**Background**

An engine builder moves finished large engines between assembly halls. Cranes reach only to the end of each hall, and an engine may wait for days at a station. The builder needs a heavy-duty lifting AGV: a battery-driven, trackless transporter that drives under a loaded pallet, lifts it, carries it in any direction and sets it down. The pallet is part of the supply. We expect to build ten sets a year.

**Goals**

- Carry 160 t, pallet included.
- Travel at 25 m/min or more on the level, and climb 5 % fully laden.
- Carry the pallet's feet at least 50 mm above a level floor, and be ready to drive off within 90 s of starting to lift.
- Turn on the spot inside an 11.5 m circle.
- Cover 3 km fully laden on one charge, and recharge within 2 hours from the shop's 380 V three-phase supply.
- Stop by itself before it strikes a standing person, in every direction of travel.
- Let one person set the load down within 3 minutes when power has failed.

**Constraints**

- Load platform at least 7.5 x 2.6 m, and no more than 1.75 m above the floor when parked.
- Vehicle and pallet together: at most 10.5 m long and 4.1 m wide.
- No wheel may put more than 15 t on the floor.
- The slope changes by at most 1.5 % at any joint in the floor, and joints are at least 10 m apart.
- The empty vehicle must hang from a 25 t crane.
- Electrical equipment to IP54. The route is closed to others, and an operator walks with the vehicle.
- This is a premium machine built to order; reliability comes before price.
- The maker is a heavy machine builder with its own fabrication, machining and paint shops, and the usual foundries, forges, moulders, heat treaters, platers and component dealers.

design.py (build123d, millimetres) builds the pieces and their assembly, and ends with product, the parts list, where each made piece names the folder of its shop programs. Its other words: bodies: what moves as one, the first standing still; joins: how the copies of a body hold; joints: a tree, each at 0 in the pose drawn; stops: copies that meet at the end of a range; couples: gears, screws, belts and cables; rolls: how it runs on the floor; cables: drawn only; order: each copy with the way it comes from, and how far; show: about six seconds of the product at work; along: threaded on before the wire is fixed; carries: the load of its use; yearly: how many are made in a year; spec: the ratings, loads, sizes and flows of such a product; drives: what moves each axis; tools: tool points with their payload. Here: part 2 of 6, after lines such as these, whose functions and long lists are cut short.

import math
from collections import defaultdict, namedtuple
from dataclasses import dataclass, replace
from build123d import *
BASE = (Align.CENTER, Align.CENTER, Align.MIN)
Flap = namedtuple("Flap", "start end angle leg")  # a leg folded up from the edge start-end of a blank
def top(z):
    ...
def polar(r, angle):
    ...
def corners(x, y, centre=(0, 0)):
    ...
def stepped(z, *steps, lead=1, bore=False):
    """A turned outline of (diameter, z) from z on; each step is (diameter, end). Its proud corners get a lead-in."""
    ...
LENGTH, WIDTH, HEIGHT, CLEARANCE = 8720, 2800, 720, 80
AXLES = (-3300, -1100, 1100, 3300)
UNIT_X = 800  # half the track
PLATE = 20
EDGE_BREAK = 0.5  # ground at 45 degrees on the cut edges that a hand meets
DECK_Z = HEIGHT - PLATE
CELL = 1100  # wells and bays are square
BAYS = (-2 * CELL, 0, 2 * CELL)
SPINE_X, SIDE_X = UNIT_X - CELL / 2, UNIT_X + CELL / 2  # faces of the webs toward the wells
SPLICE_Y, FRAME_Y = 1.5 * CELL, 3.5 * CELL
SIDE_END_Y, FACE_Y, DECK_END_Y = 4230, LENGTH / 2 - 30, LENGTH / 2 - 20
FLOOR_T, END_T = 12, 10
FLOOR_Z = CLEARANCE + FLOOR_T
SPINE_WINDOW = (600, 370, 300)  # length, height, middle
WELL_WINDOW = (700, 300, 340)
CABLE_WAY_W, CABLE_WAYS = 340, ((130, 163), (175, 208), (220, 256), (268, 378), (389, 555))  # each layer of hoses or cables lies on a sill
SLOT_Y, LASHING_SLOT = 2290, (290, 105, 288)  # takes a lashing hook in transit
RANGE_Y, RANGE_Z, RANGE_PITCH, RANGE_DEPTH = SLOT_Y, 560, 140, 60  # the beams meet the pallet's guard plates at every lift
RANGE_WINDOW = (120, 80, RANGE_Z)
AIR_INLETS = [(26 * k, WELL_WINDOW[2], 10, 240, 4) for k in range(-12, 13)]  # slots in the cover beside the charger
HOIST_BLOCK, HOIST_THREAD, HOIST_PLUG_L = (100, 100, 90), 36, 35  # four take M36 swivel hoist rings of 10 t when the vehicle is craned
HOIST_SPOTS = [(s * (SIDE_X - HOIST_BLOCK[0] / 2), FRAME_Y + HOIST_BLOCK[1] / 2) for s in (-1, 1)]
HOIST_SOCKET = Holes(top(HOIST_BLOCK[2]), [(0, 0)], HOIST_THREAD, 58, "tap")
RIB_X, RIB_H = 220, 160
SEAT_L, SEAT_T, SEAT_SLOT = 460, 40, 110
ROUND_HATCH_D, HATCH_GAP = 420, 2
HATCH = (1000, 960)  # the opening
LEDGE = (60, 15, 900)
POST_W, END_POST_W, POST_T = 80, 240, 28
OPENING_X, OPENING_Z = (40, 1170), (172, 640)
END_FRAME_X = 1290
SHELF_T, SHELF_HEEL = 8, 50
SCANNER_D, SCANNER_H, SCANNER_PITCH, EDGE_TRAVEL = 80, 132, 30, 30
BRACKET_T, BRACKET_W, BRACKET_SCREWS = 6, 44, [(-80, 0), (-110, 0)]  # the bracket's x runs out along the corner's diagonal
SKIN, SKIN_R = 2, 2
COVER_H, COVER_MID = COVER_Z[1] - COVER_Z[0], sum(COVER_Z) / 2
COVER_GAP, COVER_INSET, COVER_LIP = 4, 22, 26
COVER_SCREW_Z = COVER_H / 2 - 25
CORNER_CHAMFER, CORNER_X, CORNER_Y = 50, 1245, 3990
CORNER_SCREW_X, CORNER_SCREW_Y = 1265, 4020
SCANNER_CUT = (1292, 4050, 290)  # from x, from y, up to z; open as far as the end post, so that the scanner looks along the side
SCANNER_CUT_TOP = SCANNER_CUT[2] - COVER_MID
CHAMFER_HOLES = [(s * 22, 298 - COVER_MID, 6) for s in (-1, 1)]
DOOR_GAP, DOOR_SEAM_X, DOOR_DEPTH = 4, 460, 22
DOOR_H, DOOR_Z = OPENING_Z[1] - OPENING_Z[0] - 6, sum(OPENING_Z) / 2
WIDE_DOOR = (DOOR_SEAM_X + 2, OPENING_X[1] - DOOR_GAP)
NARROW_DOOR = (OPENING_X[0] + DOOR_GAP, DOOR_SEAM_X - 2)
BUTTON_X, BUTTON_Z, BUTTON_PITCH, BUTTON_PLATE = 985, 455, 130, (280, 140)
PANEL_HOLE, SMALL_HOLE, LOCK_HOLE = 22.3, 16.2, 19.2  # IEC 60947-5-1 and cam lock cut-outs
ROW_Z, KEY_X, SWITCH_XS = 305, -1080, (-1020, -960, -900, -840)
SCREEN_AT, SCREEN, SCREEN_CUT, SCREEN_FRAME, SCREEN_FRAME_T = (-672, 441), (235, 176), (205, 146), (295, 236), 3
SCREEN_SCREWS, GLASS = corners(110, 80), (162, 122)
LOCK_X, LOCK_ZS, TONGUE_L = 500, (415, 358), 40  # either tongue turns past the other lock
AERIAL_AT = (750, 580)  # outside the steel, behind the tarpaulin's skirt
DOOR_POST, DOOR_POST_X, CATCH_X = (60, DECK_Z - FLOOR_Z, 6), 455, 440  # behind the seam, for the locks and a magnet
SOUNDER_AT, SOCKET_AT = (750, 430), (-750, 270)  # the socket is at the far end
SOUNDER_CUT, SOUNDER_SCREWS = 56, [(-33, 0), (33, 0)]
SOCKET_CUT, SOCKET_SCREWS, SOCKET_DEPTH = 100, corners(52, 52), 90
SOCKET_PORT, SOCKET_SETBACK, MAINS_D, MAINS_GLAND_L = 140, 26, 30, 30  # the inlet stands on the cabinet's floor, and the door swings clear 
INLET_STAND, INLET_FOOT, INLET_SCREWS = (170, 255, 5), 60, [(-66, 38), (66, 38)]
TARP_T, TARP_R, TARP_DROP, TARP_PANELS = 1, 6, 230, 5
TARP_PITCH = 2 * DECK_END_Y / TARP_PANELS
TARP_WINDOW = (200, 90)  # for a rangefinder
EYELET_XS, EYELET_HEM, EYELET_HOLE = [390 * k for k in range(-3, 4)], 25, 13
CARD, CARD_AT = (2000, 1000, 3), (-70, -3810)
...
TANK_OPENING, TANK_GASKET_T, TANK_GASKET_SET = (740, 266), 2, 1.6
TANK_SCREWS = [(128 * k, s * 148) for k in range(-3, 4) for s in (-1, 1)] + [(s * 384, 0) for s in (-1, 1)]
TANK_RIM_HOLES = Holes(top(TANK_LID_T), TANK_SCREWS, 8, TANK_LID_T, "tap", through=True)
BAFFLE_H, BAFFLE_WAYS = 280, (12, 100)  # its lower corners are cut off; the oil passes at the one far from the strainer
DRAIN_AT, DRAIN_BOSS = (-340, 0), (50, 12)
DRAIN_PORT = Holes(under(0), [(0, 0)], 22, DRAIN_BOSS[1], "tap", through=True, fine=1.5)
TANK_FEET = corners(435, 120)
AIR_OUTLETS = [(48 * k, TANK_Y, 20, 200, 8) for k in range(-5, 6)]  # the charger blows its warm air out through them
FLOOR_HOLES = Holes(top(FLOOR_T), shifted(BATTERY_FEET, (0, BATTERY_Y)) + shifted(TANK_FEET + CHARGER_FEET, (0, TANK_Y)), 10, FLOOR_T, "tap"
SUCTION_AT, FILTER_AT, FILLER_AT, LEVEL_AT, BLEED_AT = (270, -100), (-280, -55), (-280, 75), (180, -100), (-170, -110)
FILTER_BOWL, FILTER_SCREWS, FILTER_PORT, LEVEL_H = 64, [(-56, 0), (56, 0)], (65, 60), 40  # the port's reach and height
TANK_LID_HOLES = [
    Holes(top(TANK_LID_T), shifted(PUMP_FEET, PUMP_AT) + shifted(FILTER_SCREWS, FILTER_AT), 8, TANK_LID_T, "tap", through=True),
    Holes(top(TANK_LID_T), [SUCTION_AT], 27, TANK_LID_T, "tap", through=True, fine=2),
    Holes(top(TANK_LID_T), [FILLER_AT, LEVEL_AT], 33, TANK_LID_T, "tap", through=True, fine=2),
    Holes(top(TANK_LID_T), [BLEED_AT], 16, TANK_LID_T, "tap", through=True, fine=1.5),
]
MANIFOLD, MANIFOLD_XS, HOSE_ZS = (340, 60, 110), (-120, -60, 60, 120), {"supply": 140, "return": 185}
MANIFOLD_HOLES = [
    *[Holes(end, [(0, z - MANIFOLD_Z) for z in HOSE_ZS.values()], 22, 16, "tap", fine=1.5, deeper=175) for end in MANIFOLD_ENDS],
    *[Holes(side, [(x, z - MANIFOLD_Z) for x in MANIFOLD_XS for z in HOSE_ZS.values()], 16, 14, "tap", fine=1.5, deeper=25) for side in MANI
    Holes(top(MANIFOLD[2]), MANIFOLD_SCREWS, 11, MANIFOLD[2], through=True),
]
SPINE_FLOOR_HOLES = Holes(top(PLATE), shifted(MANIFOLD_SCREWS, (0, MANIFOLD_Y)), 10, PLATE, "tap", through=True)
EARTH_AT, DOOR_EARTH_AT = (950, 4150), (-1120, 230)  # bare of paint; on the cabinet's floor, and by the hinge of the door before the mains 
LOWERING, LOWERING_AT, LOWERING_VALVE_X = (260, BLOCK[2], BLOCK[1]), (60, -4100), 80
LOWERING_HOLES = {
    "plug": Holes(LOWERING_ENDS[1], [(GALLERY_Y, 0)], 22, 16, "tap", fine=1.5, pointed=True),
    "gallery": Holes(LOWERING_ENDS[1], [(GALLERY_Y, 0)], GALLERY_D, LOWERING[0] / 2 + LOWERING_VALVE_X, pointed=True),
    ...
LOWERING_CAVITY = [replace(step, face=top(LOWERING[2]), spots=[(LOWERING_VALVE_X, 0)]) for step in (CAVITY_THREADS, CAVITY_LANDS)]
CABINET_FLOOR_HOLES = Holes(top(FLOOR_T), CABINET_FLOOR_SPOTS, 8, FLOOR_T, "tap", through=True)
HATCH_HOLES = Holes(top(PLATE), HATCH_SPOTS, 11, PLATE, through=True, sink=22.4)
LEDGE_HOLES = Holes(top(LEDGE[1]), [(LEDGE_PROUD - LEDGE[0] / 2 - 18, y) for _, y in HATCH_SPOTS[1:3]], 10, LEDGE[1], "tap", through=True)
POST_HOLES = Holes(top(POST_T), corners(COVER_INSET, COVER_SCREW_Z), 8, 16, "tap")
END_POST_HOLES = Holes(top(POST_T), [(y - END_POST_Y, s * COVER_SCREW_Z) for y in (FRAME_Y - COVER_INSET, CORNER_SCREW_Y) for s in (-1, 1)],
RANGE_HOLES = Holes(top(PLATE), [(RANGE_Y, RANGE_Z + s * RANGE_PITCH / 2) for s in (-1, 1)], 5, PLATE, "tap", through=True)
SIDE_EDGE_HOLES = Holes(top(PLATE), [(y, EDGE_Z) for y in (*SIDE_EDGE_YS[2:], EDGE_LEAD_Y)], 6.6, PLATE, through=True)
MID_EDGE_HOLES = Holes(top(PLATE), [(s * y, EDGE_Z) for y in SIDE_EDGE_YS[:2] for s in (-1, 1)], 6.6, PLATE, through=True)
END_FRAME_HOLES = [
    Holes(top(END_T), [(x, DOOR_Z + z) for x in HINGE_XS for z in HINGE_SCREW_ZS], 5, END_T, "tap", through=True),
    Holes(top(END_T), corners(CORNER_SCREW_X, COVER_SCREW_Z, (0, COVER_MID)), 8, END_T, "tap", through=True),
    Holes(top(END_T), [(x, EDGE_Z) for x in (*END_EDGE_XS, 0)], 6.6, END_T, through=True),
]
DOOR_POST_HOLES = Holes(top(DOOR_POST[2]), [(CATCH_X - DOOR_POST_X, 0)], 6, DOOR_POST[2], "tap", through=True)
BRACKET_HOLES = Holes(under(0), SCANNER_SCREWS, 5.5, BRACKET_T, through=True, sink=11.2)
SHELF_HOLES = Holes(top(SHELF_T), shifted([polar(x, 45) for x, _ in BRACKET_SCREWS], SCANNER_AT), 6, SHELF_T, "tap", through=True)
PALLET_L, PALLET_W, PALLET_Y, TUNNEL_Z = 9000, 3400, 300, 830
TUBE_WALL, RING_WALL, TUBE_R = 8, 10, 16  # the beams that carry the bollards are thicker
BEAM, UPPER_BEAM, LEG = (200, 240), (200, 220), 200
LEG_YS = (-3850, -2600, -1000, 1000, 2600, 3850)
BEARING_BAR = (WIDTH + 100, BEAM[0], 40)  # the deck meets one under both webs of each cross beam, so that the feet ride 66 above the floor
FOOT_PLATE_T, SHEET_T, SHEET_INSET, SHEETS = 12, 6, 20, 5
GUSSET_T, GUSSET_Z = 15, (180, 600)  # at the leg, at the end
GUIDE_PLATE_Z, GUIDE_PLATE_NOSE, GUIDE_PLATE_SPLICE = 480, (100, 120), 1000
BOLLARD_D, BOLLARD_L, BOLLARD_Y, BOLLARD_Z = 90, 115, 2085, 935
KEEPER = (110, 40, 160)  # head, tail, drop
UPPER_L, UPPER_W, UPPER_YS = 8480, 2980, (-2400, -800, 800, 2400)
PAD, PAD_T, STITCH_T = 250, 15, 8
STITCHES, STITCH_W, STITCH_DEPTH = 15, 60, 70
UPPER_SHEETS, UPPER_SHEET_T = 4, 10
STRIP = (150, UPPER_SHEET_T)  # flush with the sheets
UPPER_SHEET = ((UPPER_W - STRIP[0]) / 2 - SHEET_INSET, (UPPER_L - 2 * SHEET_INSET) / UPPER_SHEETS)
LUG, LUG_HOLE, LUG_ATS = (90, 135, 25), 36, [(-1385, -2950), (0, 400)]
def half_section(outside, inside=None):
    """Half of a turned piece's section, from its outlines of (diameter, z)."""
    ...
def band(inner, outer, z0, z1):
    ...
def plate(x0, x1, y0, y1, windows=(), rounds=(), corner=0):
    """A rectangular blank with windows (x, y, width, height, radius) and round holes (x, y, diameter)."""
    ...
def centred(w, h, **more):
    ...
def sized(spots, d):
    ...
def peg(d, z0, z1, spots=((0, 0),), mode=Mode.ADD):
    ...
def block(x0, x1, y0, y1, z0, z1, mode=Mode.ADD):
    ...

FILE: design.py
def eased_plate(blank, t, underside=True, outline=True):
    """A plate with its cut edges broken. An underside or an outline that is welded or lies in a joint may stay as cut."""
    lower, *_, upper = extrude(blank, t).faces().sort_by(Axis.Z)
    faces = [upper, lower] if underside else [upper]
    wires = [wire for face in faces for wire in (face.wires() if outline else face.inner_wires())]
    chamfer([edge for wire in wires for edge in wire.edges()], EDGE_BREAK)


def hexagon(flats, z):
    with BuildSketch(top(z)) as section:
        RegularPolygon(flats / 2, 6, major_radius=False)
    return section.sketch


def pierce(*groups):
    """Cuts groups of Holes into the piece that is being built."""
    for h in groups:
        outline = [(h.d, -h.depth), (h.d, 0)]
        if h.kind != "drill" and not h.through:
            outline = [(h.core, -h.core_depth), (h.core, -h.depth)] + outline
        if h.head:
            outline[-1:] = [(h.d, -h.head[1]), (h.head[0], -h.head[1]), (h.head[0], 0)]
        if h.sink:
            outline[-1:] = [(h.d, (h.d - h.sink) / 2), (h.sink, 0)]
        axis = [(0, outline[0][1] - 0.3 * h.core), (0, 0)] if h.pointed else None
        cutter = Solid.revolve(half_section(outline, axis).face(), 360, Axis.Z)
        with Locations(*[h.face.location * Pos(x, y) for x, y in h.spots]):
            add(cutter, mode=Mode.SUBTRACT)


def fold(flaps, t, r):
    """Adds a bend of inner radius r and its leg to each edge. A leg is drawn along the edge (x) and away from it (-y)."""
    for flap in flaps:
        start, along = Vector(*flap.start), Vector(*flap.end) - Vector(*flap.start)
        edge = Plane(start, x_dir=along, z_dir=(0, 0, 1))
        hinge = Axis(start + Vector(0, 0, t + r), -along)
        face = Face(Wire.make_polygon([start, start + along, start + along + Vector(0, 0, t), start + Vector(0, 0, t)]))
        add(Solid.revolve(face, flap.angle, hinge))
        add(Solid.extrude(edge * flap.leg.face(), (0, 0, t)).rotate(hinge, flap.angle))


def flap(start, end, length, rounds=(), angle=90):
    return Flap(start, end, angle, plate(0, math.dist(start, end), -length, 0, rounds=rounds))


def rim(points, length, relief):
    """A flap on each side of a polygon, short of its corners by the relief."""
    ends = [(Vector(*a), Vector(*b)) for a, b in zip(points, points[1:] + points[:1])]
    return [flap(tuple(a + (b - a).normalized() * relief)[:2], tuple(b - (b - a).normalized() * relief)[:2], length) for a, b in ends]


def gear_outline(module, teeth):
    """Involute teeth of 20 degrees, the first on +x."""
    pitch = module * teeth / 2
    base, tip, root = pitch * math.cos(math.radians(20)), pitch + module, pitch - 1.25 * module
    involute = lambda r: math.tan(a := math.acos(min(base / r, 1))) - a
    half = lambda r: math.degrees((math.pi * module / 2 - BACKLASH) / (2 * pitch) + involute(pitch) - involute(r))
    start, step = max(base, root), 360 / teeth
    flank = [start, (start + tip) / 2, tip]
    edges = []
    for k in range(teeth):
        rise, fall = ([polar(r, k * step + s * half(r)) for r in flank] for s in (-1, 1))
        left, right, following = (polar(root, k * step + a) for a in (-half(root), half(root), step - half(root)))
        edges += [Edge.make_three_point_arc(*rise), Edge.make_three_point_arc(rise[2], polar(tip, k * step), fall[2]), Edge.make_three_point_arc(*fall[::-1])]
        edges += [Edge.make_three_point_arc(right, polar(root, (k + 0.5) * step), following)]
        if base > root:
            edges += [Edge.make_line(left, rise[0]), Edge.make_line(fall[0], right)]
    return Face(Wire(edges))


def spline_outline(root, tip, width):
    """Straight-sided teeth, the first on +x."""
    with BuildSketch() as section:
        with PolarLocations(root / 2, SPLINE_TEETH):
            Rectangle(tip / 2, width)
        Circle(root / 2)
        Circle(tip / 2, mode=Mode.INTERSECT)
    return section.sketch


def keyed_bore(z0, z1):
    peg(SHAFT_D, z0, z1, mode=Mode.SUBTRACT)
    block(0, KEY_TOP, -KEY_W / 2, KEY_W / 2, z0, z1, Mode.SUBTRACT)


def key_outline(z):
    with BuildSketch(Plane((KEY_SEAT, 0, z), x_dir=(0, 0, 1), z_dir=(1, 0, 0))) as outline:
        SlotOverall(KEY_L, KEY_W)
    return outline.sketch


# ---------------------------------------------------------------- frame


def axle_deck_blank():
    return centred(WIDTH, CELL, rounds=sized([(-UNIT_X, 0), (UNIT_X, 0)], ROUND_HATCH_D + 2 * HATCH_GAP))


def make_axle_deck():
    with BuildPart() as deck:
        extrude(axle_deck_blank(), PLATE)
    return deck.part


def bay_deck_blank():
    return centred(WIDTH, CELL, windows=[(x, 0, *HATCH, 30) for x in (-UNIT_X, UNIT_X)])


def make_bay_deck():
    with BuildPart() as deck:
        extrude(bay_deck_blank(), PLATE)
    return deck.part


def end_deck_blank():
    return plate(-WIDTH / 2, WIDTH / 2, FRAME_Y, DECK_END_Y, rounds=sized(HOIST_SPOTS, HOIST_THREAD + 3))


def make_end_deck():
    with BuildPart() as deck:
        extrude(end_deck_blank(), PLATE)
    return deck.part


def make_hoist_block():
    with BuildPart() as socket:
        Box(*HOIST_BLOCK, align=BASE)
        pierce(HOIST_SOCKET)
    return socket.part


def window(y, size, r=60):
    return y, size[2], size[0], size[1], r


def mid_spine_web_blank():
    return plate(-SPLICE_Y, SPLICE_Y, CLEARANCE, DECK_Z, [window(0, SPINE_WINDOW)])


def make_mid_spine_web():
    with BuildPart() as web:
        extrude(mid_spine_web_blank(), PLATE)
    return web.part


def end_spine_web_blank():
    return plate(SPLICE_Y, FRAME_Y, CLEARANCE, DECK_Z, [window(BAYS[2], SPINE_WINDOW)])


def make_end_spine_web():
    with BuildPart() as web:
        extrude(end_spine_web_blank(), PLATE)
    return web.part


def mid_side_web_blank():
    return plate(-SPLICE_Y, SPLICE_Y, CLEARANCE, DECK_Z, [window(y, WELL_WINDOW) for y in (AXLES[1], 0, AXLES[2])])


def make_mid_side_web():
    with BuildPart() as web:
        eased_plate(mid_side_web_blank(), PLATE)
        pierce(MID_EDGE_HOLES)
    return web.part


def end_side_web_blank():
    windows = [window(AXLES[3], WELL_WINDOW), window(SLOT_Y, LASHING_SLOT, 15), window(RANGE_Y, RANGE_WINDOW, 10)]
    return plate(SPLICE_Y, SIDE_END_Y, CLEARANCE, DECK_Z, windows)


def make_end_side_web():
    with BuildPart() as web:
        extrude(end_side_web_blank(), PLATE)
        pierce(SIDE_EDGE_HOLES, RANGE_HOLES)
    return web.part


def spine_floor_blank():
    return plate(PLATE - SPINE_X, SPINE_X - PLATE, 0, FRAME_Y, rounds=[(0, y, 30) for y in AXLES[2:]])  # drains


def make_spine_floor():
    with BuildPart() as floor:
        extrude(spine_floor_blank(), PLATE)
        pierce(SPINE_FLOOR_HOLES)
    return floor.part


def diaphragm_blank():
    return plate(PLATE - SPINE_X, SPINE_X - PLATE, CLEARANCE + PLATE, DECK_Z, [(0, (z0 + z1) / 2, CABLE_WAY_W, z1 - z0, 12) for z0, z1 in CABLE_WAYS])


def make_diaphragm():
    with BuildPart() as diaphragm:
        extrude(diaphragm_blank(), PLATE)
    return diaphragm.part


def bulkhead_blank():
    return plate(-CELL / 2, CELL / 2, CLEARANCE, DECK_Z)


def make_bulkhead():
    with BuildPart() as bulkhead:
        extrude(bulkhead_blank(), PLATE)
        pierce(BULKHEAD_HOLES)
    return bulkhead.part


def station_bulkhead_blank():
    return plate(-CELL / 2, CELL / 2, CLEARANCE, DECK_Z, [(0, DECK_Z, HOSE_NOTCH[0], 2 * HOSE_NOTCH[1], 15)], [(*CABLE_BUSH_AT, CABLE_BUSH_D)])


def make_station_bulkhead():
    with BuildPart() as bulkhead:
        extrude(station_bulkhead_blank(), PLATE)
        pierce(*STATION_HOLES)
    return bulkhead.part


def seat_rib_blank():
    return plate(PLATE - CELL / 2, CELL / 2 - PLATE, DECK_Z - RIB_H, DECK_Z)


def make_seat_rib():
    with BuildPart() as rib:
        extrude(seat_rib_blank(), PLATE)
    return rib.part


def unit_seat_blank(bore=FLANGE_SPIGOT):
    with BuildSketch() as blank:
        Rectangle(2 * RIB_X, SEAT_L)
        Circle(bore / 2, mode=Mode.SUBTRACT)
        Rectangle(SEAT_SLOT, SEAT_L, align=(Align.CENTER, Align.MIN), mode=Mode.SUBTRACT)  # way for the hose and the sensor lead
    return blank.sketch


def make_unit_seat():
    with BuildPart() as seat:
        extrude(unit_seat_blank(), SEAT_T)
        pierce(SEAT_HOLES, SEAT_SCREWS, SEAT_TOOLING)
    return seat.part


def bay_floor_blank():
    return centred(CELL, CELL, windows=AIR_OUTLETS, rounds=[*sized(corners(500, 500), 20), (DRAIN_AT[0], TANK_Y, 70)])  # drains, and the way to the tank's plug


def make_bay_floor():
    with BuildPart() as floor:
        eased_plate(bay_floor_blank(), FLOOR_T, outline=False)
        pierce(FLOOR_HOLES)
    return floor.part


def cabinet_floor_blank():
    back = FACE_Y - END_T
    with BuildSketch() as blank:
        Polygon((-SIDE_X, FRAME_Y), (SIDE_X, FRAME_Y), (SIDE_X, SIDE_END_Y), (END_FRAME_X, SIDE_END_Y), (END_FRAME_X, back),
                (-END_FRAME_X, back), (-END_FRAME_X, SIDE_END_Y), (-SIDE_X, SIDE_END_Y), align=None)
        with Locations(*[(s * (END_FRAME_X - 90), back - 40) for s in (-1, 1)]):
            Circle(10, mode=Mode.SUBTRACT)  # drains
    return blank.sketch


def make_cabinet_floor():
    with BuildPart() as floor:
        extrude(cabinet_floor_blank(), FLOOR_T)
        pierce(CABINET_FLOOR_HOLES)
    return floor.part


def end_frame_blank():
    (x0, x1), (z0, z1) = OPENING_X, OPENING_Z
    return plate(-END_FRAME_X, END_FRAME_X, CLEARANCE, DECK_Z, [(s * (x0 + x1) / 2, DOOR_Z, x1 - x0, z1 - z0, 5) for s in (-1, 1)])


def make_end_frame():
    with BuildPart() as frame:
        eased_plate(end_frame_blank(), END_T, outline=False)
        pierce(*END_FRAME_HOLES)
    return frame.part


def corner_shelf_blank():
    edge, heel = WIDTH / 2 - SKIN, SIDE_END_Y - SHELF_HEEL  # the heel lies along the side web
    with BuildSketch() as blank:
        Polygon((END_FRAME_X, heel), (SIDE_X, heel), (SIDE_X, SIDE_END_Y), (edge, SIDE_END_Y), (edge, FACE_Y), (END_FRAME_X, FACE_Y), align=None)
    return blank.sketch


def make_corner_shelf():
    with BuildPart() as shelf:
        extrude(corner_shelf_blank(), SHELF_T)
        pierce(SHELF_HOLES)
    return shelf.part


def scanner_bracket_blank():
    tail = BRACKET_W / 2 - BRACKET_SCREWS[-1][0]
    with BuildSketch() as blank:
        Circle(SCANNER_D / 2 - 5)
        with Locations((-tail / 2, 0)):
            SlotOverall(tail, BRACKET_W)
        with Locations(*BRACKET_SCREWS):
            Circle(3.3, mode=Mode.SUBTRACT)
    return blank.sketch


def make_scanner_bracket():
    with BuildPart() as bracket:
        extrude(scanner_bracket_blank(), BRACKET_T)
        pierce(BRACKET_HOLES)
    return bracket.part


def make_side_post():
    with BuildPart() as post:
        Box(POST_W, COVER_H, POST_T, align=BASE)
        pierce(POST_HOLES)
    return post.part


def make_end_post():
    with BuildPart() as post:
        Box(END_POST_W, COVER_H, POST_T, align=BASE)
        pierce(END_POST_HOLES)
    return post.part


def make_door_post():
    with BuildPart() as post:
        Box(*DOOR_POST, align=BASE)
        pierce(DOOR_POST_HOLES)
    return post.part


def make_hatch_ledge():
    with BuildPart() as ledge:
        Box(LEDGE[0], LEDGE[2], LEDGE[1], align=BASE)
        pierce(LEDGE_HOLES)
    return ledge.part


def bay_hatch_blank():
    return centred(HATCH[0] - 2 * HATCH_GAP, HATCH[1] - 2 * HATCH_GAP, corner=30)


def make_bay_hatch():
    with BuildPart() as hatch:
        extrude(bay_hatch_blank(), PLATE)
        pierce(HATCH_HOLES, HATCH_EYE)
    return hatch.part


def round_hatch_blank():
    with BuildSketch() as blank:
        Circle(ROUND_HATCH_D / 2)
    return blank.sketch


def make_round_hatch():
    with BuildPart() as hatch:
        extrude(round_hatch_blank(), PLATE)
        pierce(ROUND_HATCH_HOLES, HATCH_EYE)
    return hatch.part


# ---------------------------------------------------------------- covers and doors: the outer face lies on z = 0


def side_cover_blank(windows=()):
    bottom, lip = SKIN + SKIN_R - COVER_H / 2, (CELL - POST_W) / 2 - 15
    base = plate(COVER_GAP / 2 - CELL / 2, CELL / 2 - COVER_GAP / 2, bottom, COVER_H / 2, windows, sized(corners(CELL / 2 - COVER_INSET, COVER_SCREW_Z), 9))
    return base, [flap((-lip, bottom), (lip, bottom), COVER_LIP - SKIN - SKIN_R)]


def window_cover_blank(side=1):
    return side_cover_blank([(side * (y - BAYS[2]), z - COVER_MID, w, h, 15) for y, (w, h, z) in ((SLOT_Y, LASHING_SLOT), (RANGE_Y, RANGE_WINDOW))])


def vent_cover_blank():
    return side_cover_blank([(y, z - COVER_MID, *slot) for y, z, *slot in AIR_INLETS])


def folded(blank, t=SKIN, r=SKIN_R):
    base, flaps = blank
    with BuildPart() as sheet:
        extrude(base, t)
        fold(flaps, t, r)
    return sheet.part


def eased_cover(blank):
    """A side cover with the edges of its openings broken."""
    base, flaps = blank
    with BuildPart() as cover:
        eased_plate(base, SKIN, outline=False)
        fold(flaps, SKIN, SKIN_R)
    return cover.part


def make_side_cover():
    return folded(side_cover_blank())


def make_vent_cover():
    return eased_cover(vent_cover_blank())


def make_right_window_cover():
    return eased_cover(window_cover_blank(1))


def make_left_window_cover():
    return eased_cover(window_cover_blank(-1))


def corner_cover_blank(cut=False):
    """The chamfer stays flat, and a leg folds up at each side. The cover with the scanner's cut-out is of the other hand."""
    setback = (SKIN + SKIN_R) * math.tan(math.radians(22.5))
    half, high = CORNER_CHAMFER / math.sqrt(2) - setback, COVER_H / 2
    end_root, side_root = WIDTH / 2 - CORNER_CHAMFER - setback, FACE_Y + SKIN - CORNER_CHAMFER - setback
    low = SCANNER_CUT_TOP if cut else -high

    def leg(length, screw, free, first):
        middle = high if first > 0 else -low
        notch = [(middle + first * high, 0, 2 * (low + high), 2 * free, 5)] if cut else []
        return plate(middle - high, middle + high, -length, 0, notch, [(middle + s * COVER_SCREW_Z, -screw, 9) for s in (-1, 1)])

    end = (end_root - CORNER_X, end_root - CORNER_SCREW_X, end_root - SCANNER_CUT[0])
    side = (side_root - CORNER_Y, side_root - CORNER_SCREW_Y, side_root - SCANNER_CUT[1])
    left, right = (side, end) if cut else (end, side)
    chamfer_face = plate(-half, half, low, high, rounds=() if cut else CHAMFER_HOLES)
    return chamfer_face, [Flap((-half, high), (-half, low), 45, leg(*left, 1)), Flap((half, low), (half, high), 45, leg(*right, -1))]


def make_corner_cover():
    return folded(corner_cover_blank())


def make_scanner_cover():
    with BuildPart() as cover:
        add(folded(corner_cover_blank(cut=True)))
        outside = cover.faces().filter_by(lambda face: face.normal_at().Z < -0.5 and face.center().Y > SCANNER_CUT_TOP)
        chamfer(outside.edges().filter_by_position(Axis.Y, -COVER_H, SCANNER_CUT_TOP + SKIN), EDGE_BREAK)
    return cover.part


def door_blank(span, side, windows=(), rounds=()):
    """A tray. Openings are given across the vehicle (x) and from the floor (z), as seen from outside."""
    middle, x, y = side * sum(span) / 2, (span[1] - span[0]) / 2 - SKIN - SKIN_R, DOOR_H / 2 - SKIN - SKIN_R
    inside = lambda openings: [(middle - o[0], o[1] - DOOR_Z, *o[2:]) for o in openings]
    return centred(2 * x, 2 * y, windows=inside(windows), rounds=inside(rounds)), rim(corners(x, y), DOOR_DEPTH - SKIN - SKIN_R, 3)


def button_spots(side):
    return [(side * BUTTON_X + s * BUTTON_PITCH / 2, BUTTON_Z) for s in (-1, 1)]


def wide_door_blank(side, windows=(), rounds=()):
    return door_blank(WIDE_DOOR, side, windows, [*sized(button_spots(side), PANEL_HOLE), *[(side * LOCK_X, z, LOCK_HOLE) for z in LOCK_ZS], *rounds])


def screen_door_blank():
    row = [(KEY_X, ROW_Z, PANEL_HOLE), *[(x, ROW_Z, SMALL_HOLE) for x in SWITCH_XS]]
    return wide_door_blank(-1, [(*SCREEN_AT, *SCREEN_CUT, 3)], row + sized(shifted(SCREEN_SCREWS, SCREEN_AT), 4.5))


def sounder_door_blank():
    return wide_door_blank(1, rounds=[(*SOUNDER_AT, SOUNDER_CUT), (*AERIAL_AT, SMALL_HOLE), *sized(shifted(SOUNDER_SCREWS, SOUNDER_AT), 4.5)])


def socket_door_blank():
    return wide_door_blank(-1, rounds=[(*SOCKET_AT, SOCKET_PORT), (*DOOR_EARTH_AT, 5)])


def make_screen_door():
    return folded(screen_door_blank())


def make_sounder_door():
    return folded(sounder_door_blank())


def make_socket_door():
    return folded(socket_door_blank())


def make_narrow_door():
    return folded(door_blank(NARROW_DOOR, 1))


def inlet_stand_blank():
    (w, h, t), middle = INLET_STAND, (0, SOCKET_AT[1] - FLOOR_Z)
    base = plate(-w / 2, w / 2, 2 * t, h, rounds=[(*middle, SOCKET_CUT), *sized(shifted(SOCKET_SCREWS, middle), 5)])
    return base, [flap((-w / 2, 2 * t), (w / 2, 2 * t), INLET_FOOT - 2 * t, [(w / 2 + x, 2 * t - y, 9) for x, y in INLET_SCREWS])]


def make_inlet_stand():
    return folded(inlet_stand_blank(), INLET_STAND[2], INLET_STAND[2])


def button_plate_blank():
    return centred(*BUTTON_PLATE, rounds=[(s * BUTTON_PITCH / 2, 0, PANEL_HOLE) for s in (-1, 1)], corner=4)


def make_button_plate():
    with BuildPart() as legend:
        extrude(button_plate_blank(), SKIN)
    return legend.part


def screen_frame_blank():
    return centred(*SCREEN_FRAME, windows=[(0, 0, *SCREEN_CUT, 3)], rounds=sized(SCREEN_SCREWS, 4.5), corner=6)


def make_screen_frame():
    with BuildPart() as frame:
        extrude(screen_frame_blank(), SCREEN_FRAME_T)
    return frame.part


def tarp_blank(end=False, windows=False):
    """Lies upside down: the skirts fold up. Its -y is toward the nearer end of the vehicle."""
    a, b, c, d = corners(WIDTH / 2, TARP_PITCH / 2)
    leg, along, down = TARP_DROP - TARP_R, RANGE_Y - TARP_PITCH, RANGE_Z - HEIGHT + TARP_R
    skirts = [Flap(*edge, 90, plate(0, TARP_PITCH, -leg, 0, [(TARP_PITCH / 2 + s * along, down, *TARP_WINDOW, 20)] * windows)) for edge, s in (((b, c), -1), ((d, a), 1))]
    eyelets = [(WIDTH / 2 + x, EYELET_HEM - leg, EYELET_HOLE) for x in EYELET_XS]
    return centred(WIDTH, TARP_PITCH), skirts + [flap(a, b, leg, eyelets)] * end


def make_tarpaulin_panel():
    return folded(tarp_blank(), TARP_T, TARP_R)


def make_tarpaulin_window_panel():
    return folded(tarp_blank(windows=True), TARP_T, TARP_R)


def make_tarpaulin_end():
    return folded(tarp_blank(end=True), TARP_T, TARP_R)


def card_blank():
    return centred(*CARD[:2])


def make_card_sheet():
    with BuildPart() as card:
        extrude(card_blank(), CARD[2])
    return card.part


# ---------------------------------------------------------------- wheel drive


def case_outline():
    start, end, nose = CASE_NOSE
    with BuildSketch() as outline:
        Polygon((-YOKE_Y, -YOKE_H / 2), (start, -YOKE_H / 2), (end, -nose), (end, nose), (start, YOKE_H / 2), (-YOKE_Y, YOKE_H / 2), align=None)
        fillet(outline.vertices(), 12)
    return outline.sketch


def make_gearcase():
    with BuildPart() as case:
        extrude(case_outline(), CASE_T)
        for x, d in POCKETS:
            peg(d, 0, POCKET, [(x, 0)], Mode.SUBTRACT)
        peg(IDLER_HUB_ROOM, POCKET, POCKET + IDLER_HUB_ROOM_DEPTH, [(IDLER_X, 0)], Mode.SUBTRACT)
        peg(BOSS_D, POCKET - BOSS_H, POCKET + IDLER_HUB_ROOM_DEPTH, [(IDLER_X, 0)])
        peg(BALL_LIP, POCKET, CASE_T, mode=Mode.SUBTRACT)
        peg(SPIGOT_D, CASE_T - SPIGOT_RECESS, CASE_T, mode=Mode.SUBTRACT)
        pierce(CASE_SCREWS, CASE_BOLTS, CASE_DOWELS, CASE_SLEEVES, CASE_CLIP_SCREWS, CASE_PILLAR_SCREWS, *CASE_OIL_PORTS,
               CASE_MOTOR_SCREWS, CASE_RIM_SCREWS, CASE_IDLER_SEAT, CASE_SHAFT_ROOM)
    return case.part


def motor_plate_blank(bore=MOTOR_SPIGOT):
    with BuildSketch() as blank:
        add(case_outline())
        with Locations((MOTOR_X, 0)):
            Circle(bore / 2, mode=Mode.SUBTRACT)
    return blank.sketch

def make_motor_plate():
    with BuildPart() as cover:
        extrude(motor_plate_blank(), MOTOR_PLATE_T)
        pierce(PLATE_SLEEVES, PLATE_SCREWS, PLATE_PASSAGES, PLATE_RIM_HOLES)
    return cover.part


def make_spindle():
    with BuildPart() as spindle:
        revolve(half_section(SPINDLE_OUT, SPINDLE_IN), Axis.Z)
        with BuildSketch(top(HEX_Z)):  # the hexagon holds the reducer's carrier
            Circle(TAPER_D / 2)
            RegularPolygon(HEX_AF / 2, 6, major_radius=False, mode=Mode.SUBTRACT)
        extrude(amount=HEX_L, mode=Mode.SUBTRACT)
        pierce(SPINDLE_SCREWS, SPINDLE_DOWELS)
    return spindle.part


def make_wheel_core():
    with BuildPart() as core:
        revolve(half_section(CORE_OUT, CORE_IN), Axis.Z)
        pierce(CORE_SCREWS)
    return core.part


def make_drive_shaft():
    neck_d, neck_z, _ = SHAFT_NECK
    with BuildPart() as shaft:
        revolve(half_section(SHAFT_OUT[:-4] + [(SHANK_D, neck_z), (neck_d, neck_z), (neck_d, SPLINE_Z)]), Axis.Z)
        extrude(top(SPLINE_Z) * spline_outline(SPLINE_ROOT, SPLINE_TIP, SPLINE_W), SPLINE_L)
        lead_in = [(SPLINE_TIP + 2 * SPLINE_LEAD, SHAFT_END - 2 * SPLINE_LEAD), SHAFT_OUT[-1]]
        revolve(half_section([(SPLINE_TIP + 2 * SPLINE_LEAD, SHAFT_END)], lead_in), Axis.Z, mode=Mode.SUBTRACT)
        extrude(key_outline(KEY_Z), KEY_W, mode=Mode.SUBTRACT)
    return shaft.part


def make_input_gear():
    with BuildPart() as gear:
        extrude(gear_outline(MODULE, GEAR_TEETH), GEAR_W, (0, 0, 1))
        keyed_bore(0, GEAR_W)
    return gear.part


def make_idler_gear():
    with BuildPart() as gear:
        extrude(gear_outline(MODULE, IDLER_TEETH), GEAR_W, (0, 0, 1))
        peg(IDLER_HUB, GEAR_W, IDLER_L)
        revolve(half_section(IDLER_IN), Axis.Z, mode=Mode.SUBTRACT)
        peg(CIRCLIP_GROOVE, CIRCLIP_Z, CIRCLIP_Z + CIRCLIP_SLOT, mode=Mode.SUBTRACT)
    return gear.part


def make_motor_pinion():
    with BuildPart() as pinion:
        extrude(gear_outline(MODULE, PINION_TEETH), PINION_W, (0, 0, 1))
        peg(PINION_HUB, *PINION_ENDS)
        keyed_bore(*PINION_ENDS)
    return pinion.part


def make_idler_pin():
    with BuildPart() as pin:
        revolve(half_section(IDLER_PIN_OUT), Axis.Z)
    return pin.part


# ---------------------------------------------------------------- rocker and swivel


def make_cross_member():
    with BuildPart() as member:
        Box(2 * YOKE_X, YOKE_H, CROSS_T, align=BASE)
        peg(PIN_D, 0, CROSS_T, mode=Mode.SUBTRACT)
        pierce(CROSS_PIN_SCREWS, CROSS_STRAP_SCREWS, CROSS_LEAD_HOLES, *CROSS_BOLTS)
    return member.part


def stop_block_blank():
    tip, front, back = STOP_BLOCK_YS
    half = [(STOP_NOSE / 2, tip), (STOP_NOSE / 2, front), (STOP_FOOT / 2, front), (STOP_FOOT / 2, back)]
    with BuildSketch() as blank:
        Polygon(*half, *[(-x, y) for x, y in half[::-1]], align=None)
        fillet(blank.vertices().filter_by_position(Axis.Y, front, back), 8)
    return blank.sketch


def make_stop_block():
    with BuildPart() as stop:
        extrude(stop_block_blank(), STOP_BLOCK_T)
    return stop.part


def make_rocker_pin():
    with BuildPart() as pin:
        revolve(half_section(PIN_OUT), Axis.Z)
        pierce(PIN_HOLES)
    return pin.part


def make_rocker_bush():
    with BuildPart() as bush:
        revolve(half_section(BUSH_OUT, BUSH_IN), Axis.Z)
        d, w = GREASE_GROOVE
        revolve(band(d, BUSH_FLANGE, GREASE_Z - w / 2, GREASE_Z + w / 2), Axis.Z, mode=Mode.SUBTRACT)
        pierce(*BUSH_GREASE_HOLES)
    return bush.part


def housing_outline(extra=0):
    with BuildSketch() as outline:
        Rectangle(2 * HOUSING_X, 2 * (HOUSING_Y + extra))
        chamfer(outline.vertices(), HOUSING_CORNER + extra)
    return outline.sketch


def make_swivel_housing():
    with BuildPart() as housing:
        extrude(top(HOUSING_Z[0]) * housing_outline(), HOUSING_Z[1] - HOUSING_Z[0])
        revolve(half_section(HOUSING_IN), Axis.Z, mode=Mode.SUBTRACT)
        revolve(band(REGISTER_D, 3 * HOUSING_Y, HOUSING_Z[0], REGISTER_Z), Axis.Z, mode=Mode.SUBTRACT)
        pierce(*HOUSING_SEATS, HOUSING_SCREWS, *HOUSING_NIPPLES)
    return housing.part


def make_swivel_ring_gear():
    with BuildPart() as ring:
        extrude(gear_outline(RING_MODULE, RING_TEETH), RING_W, (0, 0, 1))
        peg(GEAR_SEAT, 0, RING_W, mode=Mode.SUBTRACT)
    return ring.part


def make_encoder_pinion():
    with BuildPart() as pinion:
        extrude(gear_outline(RING_MODULE, ENCODER_TEETH), RING_W, (0, 0, 1))
        peg(ENCODER_HUB, RING_W, RING_W + ENCODER_HUB_L)
        peg(ENCODER_SHAFT, 0, RING_W + ENCODER_HUB_L, mode=Mode.SUBTRACT)
        pierce(ENCODER_SET_SCREW)
    return pinion.part


def sensor_plate_blank():
    w, h, _ = SENSOR_PLATE
    return plate(-w / 2, w / 2, SENSOR_PLATE_Y - h / 2, SENSOR_PLATE_Y + h / 2, rounds=sized(SENSOR_SCREWS, 6.6), corner=5)


def make_sensor_plate():
    with BuildPart() as bridge:
        extrude(sensor_plate_blank(), SENSOR_PLATE[2])
        pierce(SENSOR_SEATS)
    return bridge.part


def stop_ring_blank():
    """The sector's flanks lie flat on the stop block at each end of the swivel."""
    apex = (0, -STOP_NOSE / 2 / math.sin(math.radians(SECTOR_ANGLE)))
    with BuildSketch() as blank:
        Polygon(apex, *shifted([polar(2 * SECTOR_R, -90 + s * SECTOR_ANGLE) for s in (-1, 1)], apex), align=None)
        Circle(SECTOR_R, mode=Mode.INTERSECT)
        Circle(STOP_RING_D / 2)
        Circle(BARREL_D / 2 + 0.1, mode=Mode.SUBTRACT)
    return blank.sketch


def make_stop_ring():
    with BuildPart() as ring:
        extrude(stop_ring_blank(), STOP_RING_T, (0, 0, 1))
    return ring.part


def cable_mast_blank():
    bend = MAST_Z - 2 * MAST_T
    base = plate(-MAST_W / 2, MAST_W / 2, MAST_FOOT, bend, rounds=[(0, z, 9) for z in MAST_SCREW_ZS])
    return base, [flap((MAST_W / 2, bend), (-MAST_W / 2, bend), MAST_REACH - 2 * MAST_T, [(MAST_W / 2, YOKE_Y + 2 * MAST_T - MAST_HOLE_Y, MAST_HOLE)])]


def make_cable_mast():
    return folded(cable_mast_blank(), MAST_T, MAST_T)


def chain_screws(r):
    return [polar(r + y, CHAIN_ANCHOR) for _, y in CHAIN_SCREWS]


def cable_tray_blank():
    with BuildSketch() as blank:
        Circle(TRAY_D / 2)
        Circle(TRAY_HOLE / 2, mode=Mode.SUBTRACT)
        with Locations(TRAY_SLOT[:2]):
            RectangleRounded(*TRAY_SLOT[2:], mode=Mode.SUBTRACT)
        with Locations(*corners(PILLAR_X, PILLAR_Y)):
            Circle(4.5, mode=Mode.SUBTRACT)
        with Locations(*chain_screws(CHAIN_RS[0])):
            Circle(3.3, mode=Mode.SUBTRACT)
    return blank.sketch


def make_cable_tray():
    with BuildPart() as tray:
        extrude(cable_tray_blank(), TRAY_T)
    return tray.part


def chain_trough_blank():
    (inner, outer), (first, last) = TROUGH_RS, TROUGH_ANGLES
    with BuildSketch() as blank:
        Rectangle(CELL - 2, CELL - 2 * PLATE)
        Circle(outer, mode=Mode.INTERSECT)
        Circle(inner, mode=Mode.SUBTRACT)
        Polygon((0, 0), polar(CELL, last), polar(CELL, 180), polar(CELL, first), align=None, mode=Mode.SUBTRACT)
        with Locations(*chain_screws(CHAIN_RS[1])):
            Circle(3.3, mode=Mode.SUBTRACT)
    return blank.sketch


def make_chain_trough():
    with BuildPart() as trough:
        extrude(chain_trough_blank(), TROUGH_T)
    return trough.part


def make_trough_wall():
    with BuildPart() as wall:
        revolve(band(2 * TROUGH_WALL_R, 2 * (TROUGH_WALL_R + TRAY_T), 0, DRUM_H), Axis.Z, TROUGH_WALL_ARC)
    return wall.part


def make_tray_drum():
    with BuildPart() as drum:  # the chain's inner run winds onto it
        revolve(band(DRUM_D - 2 * TRAY_T, DRUM_D, 0, DRUM_H), Axis.Z)
    return drum.part


# ---------------------------------------------------------------- lift cylinder


def make_kingpin():
    with BuildPart() as kingpin:  # its head is the cylinder's base
        revolve(half_section(KINGPIN_OUT), Axis.Z)
    return kingpin.part


def make_cylinder_barrel():
    with BuildPart() as barrel:
        revolve(half_section(BARREL_OUT, BARREL_IN), Axis.Z)
        pierce(BARREL_SCREWS, BARREL_DOWELS, BARREL_VENT)
    return barrel.part


def make_piston_rod():
    with BuildPart() as rod:
        revolve(half_section(ROD_OUT, ROD_IN), Axis.Z)
        for d, z0, z1 in PISTON_GROOVES:
            revolve(band(d, BORE, z0, z1), Axis.Z, mode=Mode.SUBTRACT)
        pierce(ROD_PORT, ROD_SCREWS)
    return rod.part


def make_cylinder_gland():
    with BuildPart() as gland:
        revolve(half_section(GLAND_OUT, GLAND_IN), Axis.Z)
        peg(WIPER_OD, WIPER_Z, WIPER_Z + WIPER_W, mode=Mode.SUBTRACT)
        pierce(GLAND_HOLES, GLAND_DOWELS)
    return gland.part


def guide_plate_blank(under_size=0):
    with BuildSketch() as blank:
        Circle(GUIDE_OD / 2)
        for angle in POST_ANGLES:
            SlotCenterToCenter(2 * GUIDE_Y, GUIDE_EAR, rotation=angle)
        with Locations((0, GUIDE_Y / 2)):
            SlotCenterToCenter(GUIDE_Y, MAGNET_EAR, rotation=90)
        for spots, d in (([(0, 0)], GUIDE_ID), (POST_SPOTS, POST_BUSH_OD), ([(0, GUIDE_Y)], MAGNET_OD)):
            with Locations(*spots):
                Circle((d - under_size) / 2, mode=Mode.SUBTRACT)
    return blank.sketch


def make_guide_plate():
    with BuildPart() as guide:
        extrude(guide_plate_blank(), GUIDE_T)
        pierce(GUIDE_HOLES, GUIDE_DOWELS)
    return guide.part


def make_guide_post():
    with BuildPart() as post:
        revolve(half_section(POST_OUT), Axis.Z)
    return post.part


def make_rod_flange():
    with BuildPart() as flange:
        revolve(half_section(FLANGE_OUT, FLANGE_IN), Axis.Z)
        pierce(FLANGE_BOLTS, FLANGE_ROD_HOLES, FLANGE_POST_SEATS, FLANGE_SENSOR_PORT, FLANGE_TOOLING)
    return flange.part


# ---------------------------------------------------------------- hydraulics and electrics


def sink_cavities(threads, lands):
    pierce(threads, lands)
    for d, depth in CAVITY_LEADS:
        cone = half_section([(d - 4, -depth - 2 / math.tan(math.radians(CAVITY_LEAD_ANGLE))), (d, -depth)])
        with Locations(*[lands.face.location * Pos(*spot) for spot in lands.spots]):
            add(Solid.revolve(cone.face(), 360, Axis.Z), mode=Mode.SUBTRACT)


def make_valve_block():
    with BuildPart() as body:
        Box(*BLOCK, align=BASE)
        pierce(*BLOCK_HOLES.values())
        sink_cavities(CAVITY_THREADS, CAVITY_LANDS)
    return body.part


def make_lowering_block():
    with BuildPart() as body:
        Box(*LOWERING, align=BASE)
        pierce(*LOWERING_HOLES.values())
        sink_cavities(*LOWERING_CAVITY)
    return body.part


def make_manifold():
    with BuildPart() as body:
        Box(*MANIFOLD, align=BASE)
        pierce(*MANIFOLD_HOLES)
    return body.part


def tank_shell_blank():
    """The floor and one side; with both, it would not clear the press brake's ram."""
    x, y = TANK[0] / 2, 2 * TANK_T - TANK[1] / 2
    return plate(-x, x, y, TANK[1] / 2 - TANK_T, rounds=[(*DRAIN_AT, DRAIN_PORT.d + 4)]), [flap((-x, y), (x, y), TANK[2] - 2 * TANK_T)]


def make_tank_shell():
    return folded(tank_shell_blank(), TANK_T, TANK_T)


def tank_side_blank():
    return plate(-TANK[0] / 2, TANK[0] / 2, TANK_Z, TANK_H)


def make_tank_side():
    with BuildPart() as side:
        extrude(tank_side_blank(), TANK_T)
    return side.part


def tank_end_blank():
    half, bend, (x, y) = TANK[1] / 2 + 6, 2 * FOOT_T, TANK_FEET[2]
    screws = [(half + s * y, TANK[0] / 2 + bend - x, 11) for s in (-1, 1)]
    return plate(-half, half, bend, TANK_H), [flap((-half, bend), (half, bend), TANK_FOOT - bend, screws)]


def make_tank_end():
    return folded(tank_end_blank(), FOOT_T, FOOT_T)


def tank_baffle_blank():
    half, (small, large) = TANK[1] / 2 - TANK_T, BAFFLE_WAYS
    with BuildSketch() as blank:
        Polygon((-half, small), (small - half, 0), (half - large, 0), (half, large), (half, BAFFLE_H), (-half, BAFFLE_H), align=None)
    return blank.sketch


def make_tank_baffle():
    with BuildPart() as baffle:
        extrude(tank_baffle_blank(), TANK_T)
    return baffle.part


def drain_boss_blank():
    with BuildSketch() as blank:
        Circle(DRAIN_BOSS[0] / 2)
    return blank.sketch


def make_drain_boss():
    with BuildPart() as boss:
        extrude(drain_boss_blank(), DRAIN_BOSS[1])
        pierce(DRAIN_PORT)
    return boss.part


def tank_top(**openings):
    return centred(TANK[0] + 24, TANK[1] + 24, corner=8, **openings)


def tank_rim_blank(rounds=()):
    return tank_top(windows=[(0, 0, *TANK_OPENING, 20)], rounds=rounds)


def make_tank_rim():
    with BuildPart() as frame:
        extrude(tank_rim_blank(), TANK_LID_T)
        pierce(TANK_RIM_HOLES)
    return frame.part


def tank_gasket_blank():
    return tank_rim_blank(sized(TANK_SCREWS, 9))


def make_tank_gasket():
    with BuildPart() as gasket:  # drawn free
        extrude(tank_gasket_blank(), TANK_GASKET_T)
    return gasket.part


def tank_lid_blank():
    return tank_top(rounds=[(*FILTER_AT, FILTER_BOWL + 1), *sized(TANK_SCREWS, 9)])


def make_tank_lid():
    with BuildPart() as lid:
        extrude(tank_lid_blank(), TANK_LID_T)
        pierce(*TANK_LID_HOLES)
    return lid.part


def device_panel_blank():
    w, h, _ = PANEL
    return plate(-w / 2, w / 2, DEVICE_Z - h / 2, DEVICE_Z + h / 2, rounds=sized(PANEL_SCREWS, 9), corner=8)


def make_device_panel():
    with BuildPart() as panel:
        extrude(device_panel_blank(), PANEL[2])
        pierce(PANEL_HOLES)
    return panel.part


def make_unit_board():
    with BuildPart() as board:
        extrude(centred(*BOARD, rounds=sized(BOARD_SCREWS, 3.2)), BOARD_T)
    return board.part


def make_board_cover():
    w, h, deep = LID
    with BuildPart() as cover:
        extrude(centred(w, h, corner=6), deep)
        fillet(cover.edges().group_by(Axis.Z)[-1], 2)
        with BuildSketch():
            SlotCenterToCenter(2 * LID_SCREWS[1][0], 22)
            RectangleRounded(w + 4 * LID_RIM, h + 4 * LID_RIM, 14)
        extrude(amount=LID_FOOT)
        extrude(centred(w + 2 * LID_RIM + 1, h + 2 * LID_RIM + 1, corner=10), GASKET_SEAT, mode=Mode.SUBTRACT)
        extrude(centred(w - 2 * LID_WALL, h - 2 * LID_WALL, corner=3), deep - LID_WALL, mode=Mode.SUBTRACT)
        peg(5.5, 0, LID_FOOT, LID_SCREWS, Mode.SUBTRACT)
        peg(LID_HOLE, deep - LID_WALL, deep, BOARD_PLUGS.values(), Mode.SUBTRACT)
    return cover.part


def cover_gasket_blank():
    w, h, _ = LID
    return centred(w + 2 * LID_RIM, h + 2 * LID_RIM, windows=[(0, 0, w - 2 * LID_WALL, h - 2 * LID_WALL, 3)], corner=10)


def make_cover_gasket():
    with BuildPart() as gasket:  # drawn free
        extrude(cover_gasket_blank(), GASKET_T)
    return gasket.part


def strap_blank():
    """Conductive rubber that trails on the floor."""
    w, tail, _ = STRAP
    base = plate(-w / 2, w / 2, STRAP_BEND_Z, STRAP_SCREWS[0][1] + 15, rounds=sized(STRAP_SCREWS, 6.6))
    return base, [flap((-w / 2, STRAP_BEND_Z), (w / 2, STRAP_BEND_Z), tail, angle=35)]


def make_antistatic_strap():
    return folded(strap_blank(), STRAP[2], 3 * STRAP[2])


# ---------------------------------------------------------------- pallet: tubes lie along x about their middle


def tube_section(w, h, wall):
    with BuildSketch(Plane.YZ) as section:
        RectangleRounded(w, h, TUBE_R)
        RectangleRounded(w - 2 * wall, h - 2 * wall, TUBE_R - wall, mode=Mode.SUBTRACT)
    return section.sketch


def tube(section, length, mitred):
    """A mitred tube has its length along its middle, and its long side toward +y."""
    with BuildPart() as cut:
        extrude(tube_section(*section), length / 2 + section[0], both=True)
        for s in (-1, 1):
            split(bisect_by=Plane((s * length / 2, 0, 0), z_dir=(s, -(s in mitred), 0)), keep=Keep.BOTTOM)
    return cut.part


TUBES = {  # section with its wall, length, mitred ends. The saw takes 6 m, so the long beams are butt welded from halves
    "side beam": ((*BEAM, RING_WALL), (PALLET_L - BEAM[0]) / 2, (1,)),
    "end beam": ((*BEAM, RING_WALL), PALLET_W - BEAM[0], (-1, 1)),
    "cross beam": ((*BEAM, TUBE_WALL), PALLET_W - 2 * BEAM[0], ()),
    "leg": ((LEG, LEG, TUBE_WALL), TUNNEL_Z - FOOT_PLATE_T, ()),
    "upper side beam": ((*UPPER_BEAM, TUBE_WALL), (UPPER_L - UPPER_BEAM[0]) / 2, (1,)),
    "upper end beam": ((*UPPER_BEAM, TUBE_WALL), UPPER_W - UPPER_BEAM[0], (-1, 1)),
    "upper centre beam": ((*UPPER_BEAM, TUBE_WALL), UPPER_L / 2 - UPPER_BEAM[0], ()),
    "upper cross beam": ((*UPPER_BEAM, TUBE_WALL), (UPPER_W - 3 * UPPER_BEAM[0]) / 2, ()),
}


def make_pallet_side_beam():
    return tube(*TUBES["side beam"])


def make_pallet_end_beam():
    return tube(*TUBES["end beam"])


def make_pallet_cross_beam():
    return tube(*TUBES["cross beam"])


def make_pallet_leg():
    return tube(*TUBES["leg"])


def make_upper_side_beam():
    return tube(*TUBES["upper side beam"])


def make_upper_end_beam():
    return tube(*TUBES["upper end beam"])


def make_upper_centre_beam():
    return tube(*TUBES["upper centre beam"])


def make_upper_cross_beam():
    return tube(*TUBES["upper cross beam"])


def make_bearing_bar():
    with BuildPart() as bar:
        Box(*BEARING_BAR, align=BASE)
    return bar.part


def foot_plate_blank():
    return centred(LEG, LEG, rounds=[(0, 0, 16)], corner=TUBE_R)  # the hole vents the leg


def make_foot_plate():
    with BuildPart() as foot:
        extrude(foot_plate_blank(), FOOT_PLATE_T)
    return foot.part


def gusset_blank():
    root, end = LEG_YS[-1] + LEG / 2, PALLET_L / 2 - TUBE_R
    with BuildSketch() as blank:
        Polygon((root, GUSSET_Z[0]), (end, GUSSET_Z[1]), (end, TUNNEL_Z), (root, TUNNEL_Z), align=None)
    return blank.sketch


def make_pallet_gusset():
    with BuildPart() as gusset:
        eased_plate(gusset_blank(), GUSSET_T)
    return gusset.part


def end_guard_blank():
    """The rangefinders read these plates as the vehicle drives in."""
    end, (run, rise) = PALLET_L / 2 - TUBE_R, GUIDE_PLATE_NOSE
    with BuildSketch() as blank:
        Polygon((GUIDE_PLATE_SPLICE, GUIDE_PLATE_Z), (end - run, GUIDE_PLATE_Z), (end, GUIDE_PLATE_Z + rise), (end, TUNNEL_Z), (GUIDE_PLATE_SPLICE, TUNNEL_Z), align=None)
    return blank.sketch


def make_end_guard_plate():
    with BuildPart() as guard:
        eased_plate(end_guard_blank(), GUSSET_T)
    return guard.part


def mid_guard_blank():
    return plate(-GUIDE_PLATE_SPLICE, GUIDE_PLATE_SPLICE, GUIDE_PLATE_Z, TUNNEL_Z)


def make_mid_guard_plate():
    with BuildPart() as guard:
        eased_plate(mid_guard_blank(), GUSSET_T)
    return guard.part


STRIP_L = UPPER_L / 2 - SHEET_INSET
SHEET_L = (PALLET_L - 2 * SHEET_INSET) / SHEETS


def pallet_sheet_blank():
    return centred(PALLET_W - 2 * SHEET_INSET, SHEET_L)


def make_pallet_sheet():
    with BuildPart() as sheet:
        eased_plate(pallet_sheet_blank(), SHEET_T, underside=False)
    return sheet.part


def upper_sheet_blank():
    return centred(*UPPER_SHEET[::-1])


def make_upper_sheet():
    with BuildPart() as sheet:
        eased_plate(upper_sheet_blank(), UPPER_SHEET_T, underside=False)
    return sheet.part

def make_centre_strip():
    with BuildPart() as strip:
        Box(STRIP_L, *STRIP, align=BASE)
    return strip.part


def end_packing_blank():
    return centred(UPPER_W, PAD)


def make_end_packing():
    with BuildPart() as packing:
        eased_plate(end_packing_blank(), PAD_T, underside=False)
    return packing.part


def stitch_strip_blank():
    """Its teeth are welded to the beam above: the stitch seam along the upper frame's end."""
    pitch = (UPPER_W - STITCH_W) / (STITCHES - 1)
    gaps = [((k + 1 - STITCHES / 2) * pitch, PAD / 2, pitch - STITCH_W, 2 * STITCH_DEPTH, 8) for k in range(STITCHES - 1)]
    return centred(UPPER_W, PAD, windows=gaps)


def make_stitch_strip():
    with BuildPart() as strip:
        extrude(stitch_strip_blank(), STITCH_T)
    return strip.part


def pad_blank():
    return centred(PAD, PAD)


def make_frame_pad():
    with BuildPart() as pad:
        extrude(pad_blank(), PAD_T)
    return pad.part


def make_pad_shim():
    with BuildPart() as shim:
        extrude(pad_blank(), STITCH_T)
    return shim.part


def make_bollard():
    with BuildPart() as bollard:
        Cylinder(BOLLARD_D / 2, BOLLARD_L, align=BASE)
    return bollard.part


def keeper_blank():
    head, tail, drop = KEEPER
    lean = math.degrees(math.asin((head - tail) / 2 / drop))
    upper, lower = ([(s * polar(d / 2, -lean)[0], y + polar(d / 2, -lean)[1]) for s in (-1, 1)] for d, y in ((head, 0), (tail, -drop)))
    with BuildSketch() as blank:
        with BuildLine():
            ThreePointArc(upper[1], (0, head / 2), upper[0])
            Line(upper[0], lower[0])
            ThreePointArc(lower[0], (0, -drop - tail / 2), lower[1])
            Line(lower[1], upper[1])
        make_face()
    return blank.sketch


def make_sling_keeper():
    with BuildPart() as keeper:
        extrude(keeper_blank(), GUSSET_T, (0, 0, 1))
    return keeper.part


def lug_blank():
    w, h, _ = LUG
    with BuildSketch() as blank:
        Rectangle(w, h, align=(Align.CENTER, Align.MIN))
        fillet(blank.vertices().group_by(Axis.Y)[-1], w / 3)
        with Locations((0, h - w / 2)):
            Circle(LUG_HOLE / 2, mode=Mode.SUBTRACT)
    return blank.sketch


def make_lashing_lug():
    with BuildPart() as lug:
        extrude(lug_blank(), LUG[2])
    return lug.part


# ---------------------------------------------------------------- standard parts and bought units, to their outer sizes

CAP_HEADS = {4: (7, 3), 5: (8.5, 4), 6: (10, 5), 8: (13, 6), 10: (16, 8), 16: (24, 14), 20: (30, 17)}  # diameter, key
BUTTON_HEADS = {3: (5.7, 1.65, 2), 5: (9.5, 2.75, 3), 8: (14, 4.4, 5)}  # diameter, height, key


def screw(d, length, head, key):
    with BuildPart() as part:
        revolve(half_section([(d - 1.2, -length), (d, 0.6 - length), *head]), Axis.Z)
        extrude(hexagon(key, head[-1][1]), -0.5 * min(d, head[-1][1] - head[0][1]), mode=Mode.SUBTRACT)
    return part.part


def make_cap_screw(d, length):
    head, key = CAP_HEADS[d]
    return screw(d, length, [(d, 0), (head, 0), (head, 0.9 * d), (head - 0.18 * d, d)], key)


def make_button_screw(d, length):
    head, high, key = BUTTON_HEADS[d]
    return screw(d, length, [(d, 0), (head, 0), (head, 0.15 * high), (0.88 * head, 0.5 * high), (1.25 * key, high)], key)


def make_countersunk_screw(d, length, key):
    return screw(d, length, [(d, -0.62 * d), (2.24 * d, 0)], key)


def turned(outside, inside=None):
    with BuildPart() as part:
        revolve(half_section(outside, inside), Axis.Z)
    return part.part


def sleeve(inner, outer, length):
    return turned([(outer, 0), (outer, length)], [(inner, 0), (inner, length)])


def make_set_screw():
    with BuildPart() as part:
        revolve(half_section([(3.1, -10), (4, -9.5), (4, 0)]), Axis.Z)
        extrude(hexagon(2, 0), -2.5, mode=Mode.SUBTRACT)
    return part.part


def make_oil_plug():
    with BuildPart() as plug:  # its taper thread is drawn straight
        revolve(half_section([(9, -8), (10, -7.5), (10, 0)]), Axis.Z)
        extrude(hexagon(5, 0), -4, mode=Mode.SUBTRACT)
    return plug.part


def make_grease_nipple():
    with BuildPart() as nipple:
        revolve(half_section([(8, -5.5), (8, 0), (6, 0), (6, 4), (4.5, 5), (4.5, 6.5), (6.5, 8), (6.5, 8.5), (4, 10.5)]), Axis.Z)
        extrude(hexagon(9, 0), 3)
    return nipple.part


def make_eyelet():
    """Its rolled rim behind the cloth is left off."""
    return turned([(EYELET_HOLE, -2), (EYELET_HOLE, 0), (24, 0), (22, 1.2)], [(EYELET_HOLE - 1, -2), (EYELET_HOLE - 1, 1.2)])


def make_earth_stud():
    return turned([(5, 0), (5, 11.4), (3.8, 12)])


def make_earth_nut():
    with BuildPart() as nut:
        extrude(hexagon(8, 0), 4.7)
        peg(5, 0, 4.7, mode=Mode.SUBTRACT)
    return nut.part


def make_spring_pin(d, length):
    with BuildPart() as part:  # as it sits, its slit nearly shut
        revolve(half_section(stepped(0, (d + 0.06, length)), [(d - 4, 0), (d - 4, length)]), Axis.Z)
        block(0, d, -0.5, 0.5, 0, length, Mode.SUBTRACT)
    return part.part
